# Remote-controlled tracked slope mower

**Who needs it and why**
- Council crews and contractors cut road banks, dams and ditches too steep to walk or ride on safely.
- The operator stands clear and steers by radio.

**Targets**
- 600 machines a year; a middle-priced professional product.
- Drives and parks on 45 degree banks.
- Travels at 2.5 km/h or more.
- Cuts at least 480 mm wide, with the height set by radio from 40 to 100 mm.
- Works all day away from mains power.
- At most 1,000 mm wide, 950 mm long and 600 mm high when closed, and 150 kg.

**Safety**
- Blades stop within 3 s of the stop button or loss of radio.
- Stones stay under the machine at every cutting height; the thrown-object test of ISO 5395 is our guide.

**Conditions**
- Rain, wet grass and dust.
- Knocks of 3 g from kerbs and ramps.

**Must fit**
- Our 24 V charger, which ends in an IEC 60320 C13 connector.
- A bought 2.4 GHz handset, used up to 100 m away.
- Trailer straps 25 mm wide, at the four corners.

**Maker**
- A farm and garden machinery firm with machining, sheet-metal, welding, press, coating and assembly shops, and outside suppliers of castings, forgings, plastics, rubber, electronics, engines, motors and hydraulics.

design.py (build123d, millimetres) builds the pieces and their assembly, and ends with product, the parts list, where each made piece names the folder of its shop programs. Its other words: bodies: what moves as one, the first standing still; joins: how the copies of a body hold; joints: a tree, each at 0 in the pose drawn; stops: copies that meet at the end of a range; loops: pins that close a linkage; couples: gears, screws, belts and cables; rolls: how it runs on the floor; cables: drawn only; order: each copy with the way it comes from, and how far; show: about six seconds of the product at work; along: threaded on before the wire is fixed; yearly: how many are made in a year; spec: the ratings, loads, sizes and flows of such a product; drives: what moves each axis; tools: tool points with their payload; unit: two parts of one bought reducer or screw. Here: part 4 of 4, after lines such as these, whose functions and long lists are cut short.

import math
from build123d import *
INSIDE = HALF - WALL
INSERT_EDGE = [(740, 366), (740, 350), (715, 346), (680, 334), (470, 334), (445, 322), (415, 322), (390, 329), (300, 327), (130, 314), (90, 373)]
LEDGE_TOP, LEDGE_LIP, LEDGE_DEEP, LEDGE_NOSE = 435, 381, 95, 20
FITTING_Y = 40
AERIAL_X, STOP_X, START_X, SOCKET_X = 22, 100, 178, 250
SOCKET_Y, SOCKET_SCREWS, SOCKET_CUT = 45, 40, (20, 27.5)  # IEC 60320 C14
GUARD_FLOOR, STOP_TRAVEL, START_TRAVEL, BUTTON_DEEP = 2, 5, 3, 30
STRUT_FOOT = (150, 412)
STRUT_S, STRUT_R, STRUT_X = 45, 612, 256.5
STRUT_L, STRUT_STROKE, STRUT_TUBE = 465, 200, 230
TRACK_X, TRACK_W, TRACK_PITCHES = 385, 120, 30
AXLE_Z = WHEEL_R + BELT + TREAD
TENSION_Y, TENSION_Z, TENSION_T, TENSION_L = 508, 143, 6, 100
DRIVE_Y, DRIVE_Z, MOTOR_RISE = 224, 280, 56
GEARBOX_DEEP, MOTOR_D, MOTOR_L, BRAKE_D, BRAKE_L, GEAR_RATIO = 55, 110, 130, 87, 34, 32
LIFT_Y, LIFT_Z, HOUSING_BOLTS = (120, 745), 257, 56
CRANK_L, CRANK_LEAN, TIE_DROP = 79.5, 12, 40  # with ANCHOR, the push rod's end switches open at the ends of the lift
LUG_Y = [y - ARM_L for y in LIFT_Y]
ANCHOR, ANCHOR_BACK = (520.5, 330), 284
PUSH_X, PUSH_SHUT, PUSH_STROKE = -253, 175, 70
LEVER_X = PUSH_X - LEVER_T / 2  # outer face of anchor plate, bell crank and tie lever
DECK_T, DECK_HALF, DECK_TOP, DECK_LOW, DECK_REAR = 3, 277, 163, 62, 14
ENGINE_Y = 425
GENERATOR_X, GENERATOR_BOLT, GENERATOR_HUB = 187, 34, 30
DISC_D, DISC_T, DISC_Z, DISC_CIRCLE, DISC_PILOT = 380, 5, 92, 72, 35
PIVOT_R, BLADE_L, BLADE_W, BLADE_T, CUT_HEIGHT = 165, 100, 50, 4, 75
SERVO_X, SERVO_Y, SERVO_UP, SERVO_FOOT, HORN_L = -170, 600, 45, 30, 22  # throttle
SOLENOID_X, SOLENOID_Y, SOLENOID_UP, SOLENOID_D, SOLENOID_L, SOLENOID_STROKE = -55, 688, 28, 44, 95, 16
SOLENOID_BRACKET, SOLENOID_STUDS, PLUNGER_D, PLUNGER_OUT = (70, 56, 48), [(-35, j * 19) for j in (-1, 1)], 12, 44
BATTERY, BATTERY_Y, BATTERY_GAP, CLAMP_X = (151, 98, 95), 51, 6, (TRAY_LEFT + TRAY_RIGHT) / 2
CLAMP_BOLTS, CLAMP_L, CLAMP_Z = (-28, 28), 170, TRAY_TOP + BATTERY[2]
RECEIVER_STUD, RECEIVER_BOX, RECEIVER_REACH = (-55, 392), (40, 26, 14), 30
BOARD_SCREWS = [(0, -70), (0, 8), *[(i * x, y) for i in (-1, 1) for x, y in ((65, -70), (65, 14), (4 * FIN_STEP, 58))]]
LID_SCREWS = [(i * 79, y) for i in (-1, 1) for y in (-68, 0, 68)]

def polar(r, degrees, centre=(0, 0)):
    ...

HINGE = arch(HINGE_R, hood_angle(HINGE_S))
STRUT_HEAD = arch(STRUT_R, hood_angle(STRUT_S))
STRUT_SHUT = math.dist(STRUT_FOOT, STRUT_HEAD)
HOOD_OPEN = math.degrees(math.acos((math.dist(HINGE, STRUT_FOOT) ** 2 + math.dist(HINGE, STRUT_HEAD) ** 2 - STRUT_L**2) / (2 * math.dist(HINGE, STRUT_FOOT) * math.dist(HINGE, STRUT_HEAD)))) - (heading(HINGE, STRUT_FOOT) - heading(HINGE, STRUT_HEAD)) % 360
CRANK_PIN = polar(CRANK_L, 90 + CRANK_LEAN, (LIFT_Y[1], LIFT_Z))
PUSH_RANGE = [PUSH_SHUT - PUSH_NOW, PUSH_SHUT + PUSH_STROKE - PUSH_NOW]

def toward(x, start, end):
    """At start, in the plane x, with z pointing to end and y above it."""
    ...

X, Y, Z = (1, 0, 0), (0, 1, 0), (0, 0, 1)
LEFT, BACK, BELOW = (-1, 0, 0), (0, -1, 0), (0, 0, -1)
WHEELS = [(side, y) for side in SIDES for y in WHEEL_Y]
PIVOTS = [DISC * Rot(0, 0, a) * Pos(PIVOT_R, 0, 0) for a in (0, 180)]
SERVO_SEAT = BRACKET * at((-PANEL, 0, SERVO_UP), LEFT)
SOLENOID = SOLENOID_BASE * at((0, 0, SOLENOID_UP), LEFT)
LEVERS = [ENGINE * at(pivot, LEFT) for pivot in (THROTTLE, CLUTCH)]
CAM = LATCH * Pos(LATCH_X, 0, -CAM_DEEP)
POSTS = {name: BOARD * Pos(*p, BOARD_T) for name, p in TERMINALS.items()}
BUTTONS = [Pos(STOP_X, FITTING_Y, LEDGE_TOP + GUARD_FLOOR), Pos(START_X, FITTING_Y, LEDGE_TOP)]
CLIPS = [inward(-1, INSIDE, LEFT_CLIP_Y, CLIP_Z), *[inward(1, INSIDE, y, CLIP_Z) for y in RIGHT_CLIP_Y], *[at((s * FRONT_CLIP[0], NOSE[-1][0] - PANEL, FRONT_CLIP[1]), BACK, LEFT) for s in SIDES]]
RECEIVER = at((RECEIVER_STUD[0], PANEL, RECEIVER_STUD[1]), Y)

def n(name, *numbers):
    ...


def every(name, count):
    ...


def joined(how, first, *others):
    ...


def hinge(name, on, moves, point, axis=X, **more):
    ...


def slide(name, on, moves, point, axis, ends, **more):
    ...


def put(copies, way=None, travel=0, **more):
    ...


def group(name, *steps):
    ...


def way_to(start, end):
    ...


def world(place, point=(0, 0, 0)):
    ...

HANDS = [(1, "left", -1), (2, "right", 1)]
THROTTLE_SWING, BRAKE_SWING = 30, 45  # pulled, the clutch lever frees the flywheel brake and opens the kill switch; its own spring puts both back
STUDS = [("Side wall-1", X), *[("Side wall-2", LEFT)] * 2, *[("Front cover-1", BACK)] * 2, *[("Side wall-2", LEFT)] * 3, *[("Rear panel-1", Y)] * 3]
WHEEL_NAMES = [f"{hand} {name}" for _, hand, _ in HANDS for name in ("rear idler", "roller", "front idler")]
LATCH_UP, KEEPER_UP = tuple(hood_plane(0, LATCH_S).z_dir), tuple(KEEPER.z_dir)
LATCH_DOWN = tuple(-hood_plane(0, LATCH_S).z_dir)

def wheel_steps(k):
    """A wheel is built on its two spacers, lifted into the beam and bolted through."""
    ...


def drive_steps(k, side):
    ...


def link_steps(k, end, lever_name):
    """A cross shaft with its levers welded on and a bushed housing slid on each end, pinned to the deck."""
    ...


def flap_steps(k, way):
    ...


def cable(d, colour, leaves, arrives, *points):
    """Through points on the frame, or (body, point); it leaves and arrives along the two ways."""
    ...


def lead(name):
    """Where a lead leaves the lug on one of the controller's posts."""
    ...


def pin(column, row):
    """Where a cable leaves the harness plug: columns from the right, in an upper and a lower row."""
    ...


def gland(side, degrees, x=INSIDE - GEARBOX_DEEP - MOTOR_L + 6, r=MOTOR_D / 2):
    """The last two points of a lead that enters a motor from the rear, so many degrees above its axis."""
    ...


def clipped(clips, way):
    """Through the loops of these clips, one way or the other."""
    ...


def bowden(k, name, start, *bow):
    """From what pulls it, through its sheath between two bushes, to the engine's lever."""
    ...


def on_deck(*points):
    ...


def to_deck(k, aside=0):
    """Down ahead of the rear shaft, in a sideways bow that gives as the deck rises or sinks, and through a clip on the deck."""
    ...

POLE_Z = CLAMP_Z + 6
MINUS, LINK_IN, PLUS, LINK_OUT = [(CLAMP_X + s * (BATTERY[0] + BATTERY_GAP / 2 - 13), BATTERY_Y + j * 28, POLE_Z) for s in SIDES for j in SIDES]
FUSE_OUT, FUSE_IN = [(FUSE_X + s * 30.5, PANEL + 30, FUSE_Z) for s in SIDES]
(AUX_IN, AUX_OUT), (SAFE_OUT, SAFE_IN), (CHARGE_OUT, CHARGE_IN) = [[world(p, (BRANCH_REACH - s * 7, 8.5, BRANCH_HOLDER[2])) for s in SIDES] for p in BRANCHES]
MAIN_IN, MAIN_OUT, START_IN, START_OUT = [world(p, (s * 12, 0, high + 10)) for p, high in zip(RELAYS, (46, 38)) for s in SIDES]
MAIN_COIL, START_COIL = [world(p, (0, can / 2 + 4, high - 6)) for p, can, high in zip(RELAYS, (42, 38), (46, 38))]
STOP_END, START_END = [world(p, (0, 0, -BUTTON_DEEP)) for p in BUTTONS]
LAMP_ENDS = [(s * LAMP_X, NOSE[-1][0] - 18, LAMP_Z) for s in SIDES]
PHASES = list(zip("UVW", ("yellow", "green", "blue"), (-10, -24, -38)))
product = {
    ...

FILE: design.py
    "joins": [
        *[join for k in (1, 2) for join in (
            *joined("weld", f"Side wall-{k}", "Rear panel-1", "Front cover-1", f"Arch strip-{k}", f"Ledge tab-{k}", f"Housing pad-{k}", f"Front pad-{k}", *n("Lashing bracket", 2 * k - 1, 2 * k), *n("Beam arm", 2 * k - 1, 2 * k)),
            *joined("weld", f"Side wall-{k}", "Cross tube-1", f"Frame post-{k}", f"Side rail-{k}"), *joined("weld", f"Side rail-{k}", f"Frame post-{k}", *n("Beam arm", 2 * k - 1, 2 * k)),
            *joined("press", f"Side rail-{k}", *n("Tube plug", k, k + 2)), *joined("press", f"Frame post-{k}", f"Tube plug-{k + 4}"), *joined("snap", f"Cross shaft-{k}", *n("Shim", 2 * k - 1, 2 * k)),
            *joined("weld", f"Track beam-{k}", f"Tension lug-{k}", *n("Beam arm", 2 * k - 1, 2 * k)),
            *joined("weld", f"Arch strip-{k}", f"Arch cheek-{k}"), *joined("weld", "Ledge-1", f"Ledge cheek-{k}"), *joined("weld", f"Yoke back-{k}", *n("Yoke leg", 2 * k - 1, 2 * k)),
            *joined("weld", "Hood-1", f"Hood rib-{k}"), *joined("weld", "Hood rod-1", f"Hood rib-{k}"),
            *joined("weld", f"Cross shaft-{k}", *n("Lift arm", 2 * k - 1, 2 * k)))],
        *[[host, f"Weld stud-{k}", "weld"] for k, (host, _) in enumerate(STUDS, 1)],
        *joined("weld", "Rear panel-1", "Battery tray-1", *every("Case stud", 4)), *joined("weld", "Cross tube-1", "Anchor plate-1"), *joined("weld", "Hood spine-1", "Hood-1", "Hood rod-1"),
        *joined("weld", "Cross shaft-1", "Tie lever-1"), *joined("weld", "Cross shaft-2", "Bell crank-1"),
        *joined("weld", "Deck-1", *every("Deck baffle", 2), *every("Deck lug", 4)),
        *[join for k in range(1, 7) for join in joined("press", f"Wheel-{k}", *n("Bearing outer ring", 2 * k - 1, 2 * k))],
        *[[f"{end} housing-{k}", f"{end} bush-{k}", "press"] for end in ("Rear", "Front") for k in (1, 2)], *[[f"Deck lug-{k}", f"Pin bush-{k}", "press"] for k in range(1, 5)],
        *[[host, f"Sheath bush-{k}", "press"] for k, host in enumerate(("Servo bracket-1", "Solenoid bracket-1", "Engine air box-1", "Engine shroud-1"), 1)],
        *joined("press", "Tie rod-1", *n("Pin bush", 5, 6)), *joined("press", "Rear panel-1", *every("Lip nut", 2)),
        *joined("press", "Deck-1", *every("Guard nut", 4), *every("Deck stud", 8)), *joined("press", "Anchor plate-1", "Clevis bush-1"), *joined("press", "Bell crank-1", "Clevis bush-2"),
        *joined("solder", "Main board-1", "Harness socket-1", *every("Terminal post", len(POSTS))), *joined("snap", "Harness socket-1", "Harness plug-1"),
        *joined("glue", "Controller case-1", "Thermal pad-1", "Lid gasket-1"),  # both are self-adhesive; the board squeezes the pad
    ],
    "joints": [
        *[hinge(f"{hand} track", "frame", f"{hand} sprocket", (side * TRACK_X, DRIVE_Y, DRIVE_Z), LEFT) for _, hand, side in HANDS],
        *[hinge(f"{hand} motor", "frame", f"{hand} rotor", (side * (INSIDE - GEARBOX_DEEP), DRIVE_Y, DRIVE_Z + MOTOR_RISE), LEFT) for _, hand, side in HANDS],
        *[hinge(name, "frame", name, (side * TRACK_X, y, AXLE_Z), LEFT) for name, (side, y) in zip(WHEEL_NAMES, WHEELS)],
        hinge("push rod swing", "frame", "push rod housing", (PUSH_X, *ANCHOR)),
        slide("lift", "push rod housing", "push rod", (PUSH_X, *CRANK_PIN), way_to(ANCHOR, CRANK_PIN), PUSH_RANGE),
        hinge("front shaft", "frame", "front link", (0, LIFT_Y[1], LIFT_Z)),
        hinge("rear shaft", "frame", "rear link", (0, LIFT_Y[0], LIFT_Z)),
        hinge("tie rod pin", "front link", "tie rod", (LEVER_X, LIFT_Y[1], LIFT_Z - TIE_DROP)),
        hinge("deck pins", "front link", "deck", (0, LUG_Y[1], LIFT_Z)),
        hinge("cutter", "deck", "cutter", (0, ENGINE_Y, DECK_TOP), BELOW),
        *[hinge(f"blade {k}", "cutter", f"blade {k}", world(p), Z, holds_by="load") for k, p in enumerate(PIVOTS, 1)],
        hinge("generator", "deck", "generator rotor", (GENERATOR_X, ENGINE_Y, DECK_TOP), BELOW),
        hinge("throttle", "deck", "throttle horn", world(SERVO_SEAT), range=[-THROTTLE_SWING, THROTTLE_SWING]),
        slide("brake release", "deck", "plunger", world(SOLENOID), X, (0, SOLENOID_STROKE)),
        *[hinge(name, "deck", name, world(p)) for name, p in zip(("throttle lever", "clutch lever"), LEVERS)],
        hinge("hood", "frame", "hood", (0, *HINGE), LEFT, range=[0, HOOD_OPEN], after={"latch": 90}, holds_by=["Strut tube-1", "Strut rod-1"]),
        hinge("latch", "hood", "latch", world(CAM), LATCH_UP, range=[0, 90], holds_by=["Latch housing-1", "Latch barrel-1"]),
        *[hinge(f"{hand} strut foot", "frame", f"{hand} strut rod", (side * STRUT_X, *STRUT_FOOT)) for _, hand, side in HANDS],
        *[slide(f"{hand} strut", f"{hand} strut rod", f"{hand} strut tube", (side * STRUT_X, *STRUT_HEAD), way_to(STRUT_FOOT, STRUT_HEAD), (0, STRUT_L - STRUT_SHUT)) for _, hand, side in HANDS],
        slide("stop button", "frame", "stop head", world(BUTTONS[0]), BELOW, (0, STOP_TRAVEL), holds_by=["Stop body-1", "Stop head-1"]),
        slide("start button", "frame", "start head", world(BUTTONS[1]), BELOW, (0, START_TRAVEL), holds_by=["Start body-1", "Start head-1"]),
    ],
    "stops": [{"joint": "hood", "at": 0, "between": ["Hood-1", "Bumper-1"]}, {"joint": "hood", "at": HOOD_OPEN, "between": ["Strut tube-1", "Strut rod-1"]}],
    "loops": [
        {"between": ["push rod", "front link"], "at": [PUSH_X, *CRANK_PIN], "axis": list(X)},
        {"between": ["tie rod", "rear link"], "at": [LEVER_X, LIFT_Y[0], LIFT_Z - TIE_DROP], "axis": list(X)},
        {"between": ["deck", "rear link"], "at": [0, LUG_Y[0], LIFT_Z], "axis": list(X)},
        *[{"between": [f"{hand} strut tube", "hood"], "at": [side * STRUT_X, *STRUT_HEAD], "axis": list(X)} for _, hand, side in HANDS],
    ],
    "couples": [
        *[{"follows": f"{hand} motor", "drive": f"{hand} track", "ratio": GEAR_RATIO, "between": [f"Motor rotor-{k}", f"Gearbox output-{k}"], "unit": True} for k, hand, _ in HANDS],
        *[{"follows": WHEEL_NAMES[w - 1], "drive": f"{hand} track", "between": [f"Wheel-{w}", f"Sprocket-{k}"], "belt": f"Track-{k}"} for k, hand, _ in HANDS for w in range(3 * k - 2, 3 * k + 1)],
        {"follows": "generator", "drive": "cutter", "between": ["Generator pulley-1", "Engine pulley-1"], "belt": "V-belt-1"},
        {"follows": "throttle lever", "drive": "throttle", "ratio": -1, "cable": True},
        {"follows": "clutch lever", "drive": "brake release", "ratio": -BRAKE_SWING / SOLENOID_STROKE, "cable": True},
    ],
    "drives": [
        *[{"joint": f"{hand} track", "by": [f"Motor stator-{k}", f"Motor rotor-{k}"], "rated": 52, "peak": 98, "speed": 564, "brake": True} for k, hand, _ in HANDS],
        {"joint": "lift", "by": ["Push rod housing-1", "Push rod-1"], "rated": 1500, "peak": 1500, "speed": 6, "brake": True},  # it has no brake: its screw locks itself
        {"joint": "cutter", "by": ["Engine block-1", "Crankshaft-1"], "rated": 13, "peak": 15, "speed": 18000, "brake": True},  # its 12 N m flywheel brake stops 0.09 kg m2 in 2.4 s
        {"joint": "throttle", "by": ["Servo case-1", "Servo horn-1"], "rated": 0.7, "peak": 2, "speed": 370},
        {"joint": "brake release", "by": ["Solenoid case-1", "Solenoid plunger-1"], "rated": 70, "peak": 70, "speed": 200},
    ],
    "tools": [{"on": "Blade disc-1", "at": [0, ENGINE_Y, CUT_HEIGHT], "payload_kg": 0}],
    "rolls": {"along": list(Y), "wheels": [[f"{hand} track", f"Sprocket-{k}"] for k, hand, _ in HANDS]},
    # Supply: two 12 V 12 Ah batteries in series, 24 V, through a 125 A fuse, on 16 mm2 leads. The fused rail (24 to 28 V) is fed by the generator (36 A, held to 28 V).
    # It feeds the starter relay, and through the 200 A contactor the controller's posts: 58 A rated and 110 A at peak. Three branches have fuses of their own:
    # - Safety rail, 7.5 A, through the on/off button and the stop button's first contact: the contactor's coil (0.5 A), the motors' brakes (0.83 A each) and the solenoid (3.3 A to pull, 0.4 A to hold).
    #   The stop, a blown fuse, a broken wire or a pulled plug lets the solenoid go: the engine's own spring then earths the ignition and brakes the flywheel. The stop's second contact is read by the processor.
    # - Auxiliary rail, 7.5 A, from the contactor's output stud on 6 mm2: push rod (a full bridge, 3 A), lamps (0.4 A), the starter relay's coil (1 A), and 6.8 V 3.5 A for the throttle's servo alone.
    # - Charging, 3 A: from one pin of the socket through a 250 V fuse and a diode, so the pins are dead; the return is the earth pin, and the third is free.
    # On the board: 12 V for the gate drivers, 5 V for Hall sensors and receiver, 3.3 V for the processor; brakes, solenoid, lamps and starter coil have low-side switches and two cores each.
    # Each track motor: a three-phase bridge, 29 A rated and limited to 55 A, on three 6 mm2 wires, and Hall sensors on five cores. Receiver: four cores, and a coaxial cable to the aerial.
    # The processor ramps the tracks over 1.5 s, brakes through the windings if the rail passes 30 V, and lets the solenoid go when the radio link is lost.
    "cables": [
        cable(8, "black", X, X, LINK_IN, (CLAMP_X, BATTERY_Y, POLE_Z + 4), LINK_OUT),
        cable(8, "red", Z, BACK, PLUS, (236, 66, 350), FUSE_IN),
        cable(8, "red", LEFT, LEFT, FUSE_OUT, (158, 50, 364), MAIN_IN),
        cable(8, "red", Y, X, lead("plus"), (-140, 106, 336), (-95, 98, 348), (0, 72, 356), MAIN_OUT),
        cable(8, "black", Y, X, lead("minus"), (-148, 112, 304), (-118, 116, 320), (-88, 96, 330), (-73, 45, 327), MINUS),
        *[cable(5, colour, Y, (0, *polar(1, -up)), lead(f"left {phase}"), (-190 + 16 * k, 132 - 3 * k, 312 - 6 * k), *gland(-1, up)) for k, (phase, colour, up) in enumerate(PHASES)],
        *[cable(5, colour, Y, (0, *polar(1, -up)), lead(f"right {phase}"), (-90 - 14 * k, 114 + 7 * k, 288), (-50, 122 + 7 * k, 286), (70, 122 + 7 * k, 290), *gland(1, up)) for k, (phase, colour, up) in enumerate(PHASES)],
        cable(5, "grey", Y, (0, *polar(1, -20)), pin(2, -1), (-138, 128, 360), *gland(-1, 20)),
        cable(5, "grey", Y, (0, *polar(1, -20)), pin(4, 1), (-155, 124, 377), (-60, 132, 376), (70, 132, 372), *gland(1, 20)),
        cable(3.5, "black", Y, (0, *polar(1, -20)), pin(1, -1), (-128, 122, 360), *gland(-1, 20, 94, BRAKE_D / 2)),
        cable(3.5, "black", Y, (0, *polar(1, -20)), pin(5, 1), (-162, 130, 375), (-60, 139, 374), (55, 139, 370), *gland(1, 20, 94, BRAKE_D / 2)),
        cable(5, "black", Y, way_to(ANCHOR, CRANK_PIN), pin(6, 1), (-206, 145, 390), (-220, 224, 402), (-262, 305, 362), *clipped(CLIPS[:1], 1), (-280, 440, 318), (-260, 490, 358), ("push rod housing", world(toward(PUSH_X, ANCHOR, CRANK_PIN), (0, 38, 3)))),
        cable(5, "black", Y, Y, pin(3, 1), (-150, 122, 388), (-100, 142, 396), (170, 150, 398), (222, 224, 402), (255, 300, 360), *clipped(CLIPS[1:3], -1), (289, 630, 304), (285, 705, 308), (240, 766, 298), (196, 784, 277), LAMP_ENDS[1]),
        cable(4, "black", BACK, Y, LAMP_ENDS[1], (190, 786, 260), (182, 802, 238), *clipped(CLIPS[:2:-1], 1), (-182, 802, 238), (-190, 786, 260), LAMP_ENDS[0]),
        cable(3.5, "grey", Y, BACK, pin(0, 1), (-122, 104, 380), (-85, 96, 386), (-32, 50, 392), world(RECEIVER, (RECEIVER_REACH, 0, RECEIVER_BOX[2]))),
        cable(3, "black", X, Z, world(RECEIVER, (RECEIVER_REACH + RECEIVER_BOX[0] / 2 + 10, 0, RECEIVER_BOX[2] / 2)), (20, 22, 394), (AERIAL_X, FITTING_Y, LEDGE_TOP - 14)),
        cable(5, "grey", Y, Z, pin(1, 1), (-130, 110, 382), (-85, 113, 384), (40, 96, 384), (82, 56, 388), STOP_END),
        cable(3, "red", Y, X, pin(2, 1), (-140, 116, 383), (-85, 121, 386), (150, 112, 372), (222, 96, 354), (260, 64, 347), AUX_OUT),
        cable(5, "red", Y, X, MAIN_OUT, (135, 88, 362), (205, 84, 342), (246, 66, 334), AUX_IN),
        cable(3, "red", Y, X, FUSE_OUT, (200, 54, 368), (245, 62, 376), SAFE_IN),
        cable(2.5, "red", LEFT, Z, SAFE_OUT, (235, 46, 378), (190, 42, 386), START_END),
        cable(2.5, "red", BELOW, Z, START_END, (164, 52, 397), (114, 54, 398), STOP_END),
        cable(2.5, "red", BELOW, BELOW, STOP_END, (108, 42, 400), (116, 42, 402), MAIN_COIL),
        cable(2.5, "black", BELOW, BELOW, START_END, (166, 40, 398), (132, 42, 403), MAIN_COIL),
        cable(2.5, "black", Z, BELOW, MAIN_COIL, (112, 32, 400), (80, 36, 390), (-35, 62, 342), MINUS),
        cable(3, "red", BELOW, X, (SOCKET_X - 2, SOCKET_Y + 7, LEDGE_TOP - 24), (256, 57, 401), (270, 60, 405), CHARGE_IN),
        cable(3, "red", LEFT, BACK, CHARGE_OUT, (266, 46, 396), (225, 50, 388), (190, 48, 368), FUSE_OUT),
        cable(3, "black", BELOW, BELOW, (SOCKET_X + 2, SOCKET_Y, LEDGE_TOP - 24), (235, 62, 392), (150, 84, 382), (-30, 84, 346), MINUS),
        cable(8, "red", Y, LEFT, FUSE_OUT, (188, 84, 360), (176, 130, 336), *to_deck(0), *on_deck((212, 314, 190), (195, 323, 210), START_IN)),
        cable(8, "black", Y, Y, MINUS, (-42, 104, 338), (0, 140, 328), *to_deck(2), *on_deck((0, 338, 195))),
        cable(8, "red", LEFT, LEFT, *on_deck(START_OUT, (128, 347, 220))),
        cable(6, "red", BACK, LEFT, *on_deck((200, 390, 279), (200, 358, 268), (194, 332, 228), START_IN)),
        cable(6, "black", BACK, LEFT, *on_deck((174, 390, 279), (160, 360, 266), (138, 370, 228), (116, 388, 198), (83, 398, 195))),
        cable(3.5, "black", Y, Y, pin(0, -1), (-122, 104, 364), (-80, 110, 362), (100, 120, 345), *to_deck(1), *on_deck((140, 316, 190), START_COIL)),
        cable(4, "grey", Y, Y, pin(5, -1), (-176, 124, 352), (-138, 134, 332), *to_deck(3, -2), *on_deck((-156, 380, 175), (-152, 520, 198), (-152, SERVO_Y - 30, DECK_TOP + SERVO_UP))),
        cable(3.5, "black", Y, Y, pin(4, -1), (-168, 120, 354), (-133, 131, 335), *to_deck(3, 2), *on_deck((-140, 380, 170), (-115, 560, 170), (-50, 640, 185), (SOLENOID_X + 15, SOLENOID_Y - SOLENOID_D / 2, DECK_TOP + SOLENOID_UP))),
        bowden(0, "throttle lever", ("throttle horn", world(SERVO_SEAT, (-HORN_L, 0, 15.5))), (-187, 574, 310), (-172, 554, 342)),
        bowden(1, "clutch lever", ("plunger", world(SOLENOID, (0, 0, PLUNGER_OUT - 6))), (-166, 684, 225), (-166, 660, 330), (-135, 575, 412), (-110, 530, 410)),
    ],
    # Screws in tapped holes, and the struts' plain nuts, go in with threadlocker; so do the sprockets' bolts, which turn both ways.
    "order": [
        put("Side wall-1"), put(["Rear panel-1", "Front cover-1", "Cross tube-1", "Ledge tab-1", "Housing pad-1", "Front pad-1"], X, 30),
        put(["Anchor plate-1", "Battery tray-1", *every("Case stud", 4)], Y, 30),
        put("Side wall-2", X, 30), *[put(f"{name}-2", LEFT, 30) for name in ("Ledge tab", "Housing pad", "Front pad")], *[put(f"Weld stud-{k}", way, 20) for k, (_, way) in enumerate(STUDS, 1)],
        put(every("Arch strip", 2), Z, 40), put("Arch cheek-1", X, 30), put("Arch cheek-2", LEFT, 30),
        *[step for k, _, side in HANDS for step in (
            put([*n("Lashing bracket", 2 * k - 1, 2 * k), *n("Beam arm", 2 * k - 1, 2 * k)], (side, 0, 0), 30), put(f"Side rail-{k}", (side, 0, 0), 30), put(f"Frame post-{k}", (side, 0, 0), 30),
            put(f"Track beam-{k}", (side, 0, 0), 30), put(f"Tension lug-{k}", Z, 30))],
        put(n("Tube plug", 1, 2), BACK, 20), put(n("Tube plug", 3, 4), Y, 20), put(n("Tube plug", 5, 6), Z, 20), put("Clevis bush-1", X, 15),
        put(every("Lip nut", 2), Y, 20),
        *[step for k, _, side in HANDS for step in (
            put(f"Side insert-{k}", turn={"at": [0, *INSERT_EDGE[-1]], "axis": list(X), "angle": -5}, path=[[-side * 20, 0, 0], [0, 0, -25], [-side * 12, 5, 0], [0, 0, 72], [-side * 40, 0, 0], [0, -75, 13], [0, -40, 65], [0, 0, 200]]),
            *[put(f"Insert nut-{j}", path=[[-side * 10, 0, 0], [0, 0, -40]]) for j in (4 * k - 3, 4 * k - 2)], *[put(f"Insert nut-{j}", (-side, 0, 0), 20) for j in (4 * k - 1, 4 * k)],
            put(n("Insert screw", *range(4 * k - 3, 4 * k + 1)), (side, 0, 0), 20))],
        *[put(f"Cable clip-{k}", way, 20) for k, (_, way) in enumerate(STUDS[:len(CLIPS)], 1)],
        put([*every("Branch fuse", 2), "Charge fuse-1"], LEFT, 20), put(["Contactor-1", "Receiver-1"], Y, 20), *[put(f"Stud nut-{k}", way, 20) for k, (_, way) in enumerate(STUDS, 1)],
        put(every("Lamp", 2), Y, 30), put(every("Lamp nut", 2), BACK, 25),
        put(n("Tension nut", 1, 3), Y, 20), put(every("Tension screw", 2), Y, TENSION_L + 10), put(n("Tension nut", 2, 4), BACK, 30),
        *[step for k in range(1, 7) for step in wheel_steps(k)],
        *[step for k, _, side in HANDS for step in drive_steps(k, side)],
        put(["Push rod housing-1", "Push rod-1"], path=[[0, 40, 0], [0, 0, -400]]), put("Push rod pin-1", X, 45), put("Push rod nut-1", path=[[-15, 0, 0], [0, 0, -340]]),
        group("controller",
              put("Controller case-1"), put(["Thermal pad-1", "Lid gasket-1", *every("Board spacer", len(BOARD_SCREWS))], Y, 10),
              group("board", put("Main board-1"), put(["Harness socket-1", *every("Terminal post", len(POSTS))], Y, 10)), put("@board", Y, 20), put(every("Board screw", len(BOARD_SCREWS)), Y, 15),
              group("lid", put("Controller lid-1"), put(every("Grommet", len(POSTS)), Y, 15)), put("@lid", Y, 50), put(every("Lid screw", len(LID_SCREWS)), Y, 15)),
        put("@controller", path=[[0, 35, 0], [0, 0, 230]]), put(n("Case nut", 1, 3), path=[[0, 15, 0], [0, 0, -60]]), put(n("Case nut", 2, 4), path=[[0, 15, 0], [0, 0, 60]]),
        put(["Harness plug-1", *every("Cable lug", len(POSTS))], Y, 20), put(every("Lug screw", len(POSTS)), path=[[0, 55, 0], [0, 0, 200]]),
        put("Fuse holder-1", path=[[0, 25, 0], [0, 0, 100]]), put(every("Fuse screw", 2), BACK, 20), put(every("Fuse nut", 2), path=[[0, 30, 0], [0, 0, 100]]),
        group("ledge",
              put("Ledge-1"), put("Ledge cheek-1", LEFT, 20), put("Ledge cheek-2", X, 20), put(every("Bumper", 2), KEEPER_UP, 15), put(every("Bumper nut", 2), LATCH_DOWN, 15),
              put(["Aerial-1", "Stop guard-1", "Charge socket-1"], Z, 35), put("Aerial nut-1", BELOW, 20), put(["Stop body-1", "Stop head-1"], Z, 60), put(["Start body-1", "Start head-1"], Z, 40),
              put(every("Button nut", 2), BELOW, 40), put(every("Socket screw", 2), Z, 20), put(every("Socket nut", 2), BELOW, 15)),
        put("@ledge", Z, 70), put(every("Lip screw", 2), BACK, 15), put(every("Tab screw", 2), Y, 15),
        # The batteries go in and out with ledge and leads in place: between the motors, over the rear shaft, and along the tray
        *[put(f"Battery-{k}", path=[*[[-BATTERY[0] - BATTERY_GAP, 0, 0]] * (k - 1), [0, 0, 48], [0, 72, 0], [-5.5, 0, 0], [0, 50, 0], [0, 0, 250]]) for k in (2, 1)],
        put("Battery clamp-1", path=[[0, 22, 0], [0, 0, 7], [-74, 0, 0], [0, 0, 60], [0, 105, 0], [0, 0, 150]]), put(every("Clamp bolt", 2), BELOW, 120),
        *[put(f"Clamp nut-{k}", path=[[0, 0, 12], [0, 150 - BATTERY_Y - y, 0], [0, 0, 200]]) for k, y in enumerate(CLAMP_BOLTS, 1)],
        group("hood",
              put("Hood-1"), put([*every("Hood rib", 2), "Hood spine-1"], BELOW, 40), put("Hood rod-1", X, 520),
              put(["Latch housing-1", "Latch barrel-1"], LATCH_UP, 30), put(every("Latch nut", 2), LATCH_DOWN, 15)),
        put("@hood", Z, 100),
        *[put(name, path=[[k * 14 for k in LATCH_DOWN], [0, 25, 0], [0, 0, -450]]) for name in ("Latch cam-1", "Cam washer-1", "Cam screw-1")],
        *[step for k, _, side in HANDS for step in (
            put(f"Hinge pin-{k}", path=[[-side * 60, 0, 0], [0, 0, -480]]), put(f"Hinge nut-{k}", path=[[side * 9, 0, 0], [0, 0, -40], [-side * 70, 0, 0], [0, 0, -440]]),
            put([f"Strut tube-{k}", f"Strut rod-{k}"], path=[[0, 0, -8], [0, 10, -6], [-side * 256, 0, 0], [0, 0, -60], [0, 170, 0], [0, 0, -420]]),
            put(f"Strut foot spacer-{k}", path=[[0, 0, -14], [-side * 45, 0, 0], [0, 0, -400]]), put(f"Strut head spacer-{k}", path=[[0, 0, -25], [-side * 45, 0, 0], [0, 0, -450]]),
            put(f"Strut foot pin-{k}", path=[[-side * 45, 0, 0], [0, 0, -420]]), put(f"Strut nut-{k}", path=[[side * 8, 0, 0], [0, 0, -30], [-side * 60, 0, 0], [0, 0, -400]]),
            put(f"Strut head pin-{k}", path=[[side * 22, 0, 0], [0, 0, -480]]), put(f"Strut head nut-{k}", path=[[-side * 20, 0, 0], [0, 0, -480]]))],
        group("deck",
              put("Deck-1"), put(every("Deck stud", 8), BELOW, 110), put(every("Deck baffle", 2), BELOW, 100), put(every("Deck lug", 4), Z, 30), put(n("Pin bush", 1, 3), X, 15), put(n("Pin bush", 2, 4), LEFT, 15), put(every("Guard nut", 4), Z, 15),
              group("solenoid", put("Solenoid bracket-1"), put("Sheath bush-2", LEFT, 10), put(["Solenoid case-1", "Solenoid plunger-1"], X, 50), put("Solenoid nut-1", path=[[-45, 0, 0], [0, 0, 45]])),
              put("@solenoid", Z, 20), put(["Starter relay-1", *n("Cable clip", 6, 7, 8, 9)], Z, 20), put(every("Deck nut", 8), Z, 15),
              put([*[f"Engine {name}-1" for name in ("block", "shroud", "tank", "air box", "silencer", "starter")], "Crankshaft-1", "Throttle lever-1", "Clutch lever-1"], Z, 100), put(every("Engine bolt", 3), BELOW, 30),
              put(["Generator case-1", "Generator rotor-1"], Z, 60), put(every("Generator washer", 4), BELOW, 20), put(every("Generator bolt", 4), BELOW, 30),
              put(["Shaft key-3", "Generator key-1"], X, 15), put(["Engine pulley-1", "Generator pulley-1"], BELOW, 80), put("Pulley washer-1", BELOW, 20), put("Pulley bolt-1", BELOW, 25),
              put("V-belt-1", in_place="wound"),  # an endless belt, laid on with the generator slid inward in its slots
              put("Belt guard-1", BELOW, 80), put(every("Guard screw", 4), BELOW, 20),
              group("servo", put("Servo bracket-1"), put("Sheath bush-1", Z, 10), put(["Servo case-1", "Servo horn-1"], LEFT, 40), put(every("Servo screw", 4), LEFT, 15), put(every("Servo nut", 4), X, 10)),
              put("@servo", Z, 20), put(every("Bracket screw", 2), BELOW, 20), put(every("Bracket nut", 2), Z, 12), put(n("Sheath bush", 3, 4), Z, 10),
              put("Blade hub-1", BELOW, 60),
              group("disc", put("Blade disc-1"), put(every("Blade", 2), BELOW, 20), put(every("Blade spacer", 2), BELOW, 20), put(every("Blade bolt", 2), BELOW, 40),
                    put(every("Blade washer", 2), Z, 25), put(n("Spring washer", 3, 4), Z, 25), put(every("Blade nut", 2), Z, 25)),
              put("@disc", BELOW, 50), put([*every("Disc screw", 3), "End plate-3"], BELOW, 30), put("Centre screw-1", BELOW, 45),
              *flap_steps(1, BACK), *flap_steps(2, Y),
              *link_steps(1, "Rear", "Tie lever-1"), *link_steps(2, "Front", "Bell crank-1"),
              group("tie rod", put("Tie rod-1"), put(n("Pin bush", 5, 6), X, 15)), put("@tie rod", path=[[5, 0, 0], [0, 0, 5]]), put(n("Link pin", 5, 6), X, 35)),
        put("@deck", BELOW, 450),
        *[put([f"{name}-{j}" for name in ("Housing screw", "Pad screw") for j in (2 * k - 1, 2 * k)], (side, 0, 0), 25) for k, _, side in HANDS],
        put(every("Shim", 4), BELOW, 260),  # as many clips as the welded frame leaves room for: none to two at each end, so it may be 4 narrower or wider
        put("Push rod pin-2", LEFT, 70), put("Push rod nut-2", path=[[20, 0, 0], [0, 50, 0], [0, 0, -340]]),
        put("Tail pipe-1", Y, 200), put("Pipe screw-1", path=[[15, 0, 0], [0, 120, 0], [0, 0, -340]]),
    ],
    "show": [
        {"move": {"brake release": SOLENOID_STROKE}, "seconds": 0.4},
        {"move": {"throttle": THROTTLE_SWING, "cutter": 720}, "seconds": 0.8},
        {"move": {"lift": PUSH_RANGE[0], "cutter": 2160}, "seconds": 1.5, "steady": True},
        {"move": {"roll": 600, "cutter": 4320}, "seconds": 2, "steady": True},
        {"move": {"lift": PUSH_RANGE[1], "cutter": 5760}, "seconds": 1.5, "steady": True},
    ],
    "spec": {"size": [890, 844, 514], "grams": 135000, "volts": 24,
             "loads": [{"joint": "lift", "newtons": 1500}, {"joint": "left track", "newton_metres": 98}, {"on": "Blade-1", "newtons": 4250, "way": list(X), "at": world(PIVOTS[0], (BLADE_L / 2, 0, CUT_HEIGHT + BLADE_T / 2 - DISC_Z))}]},
}
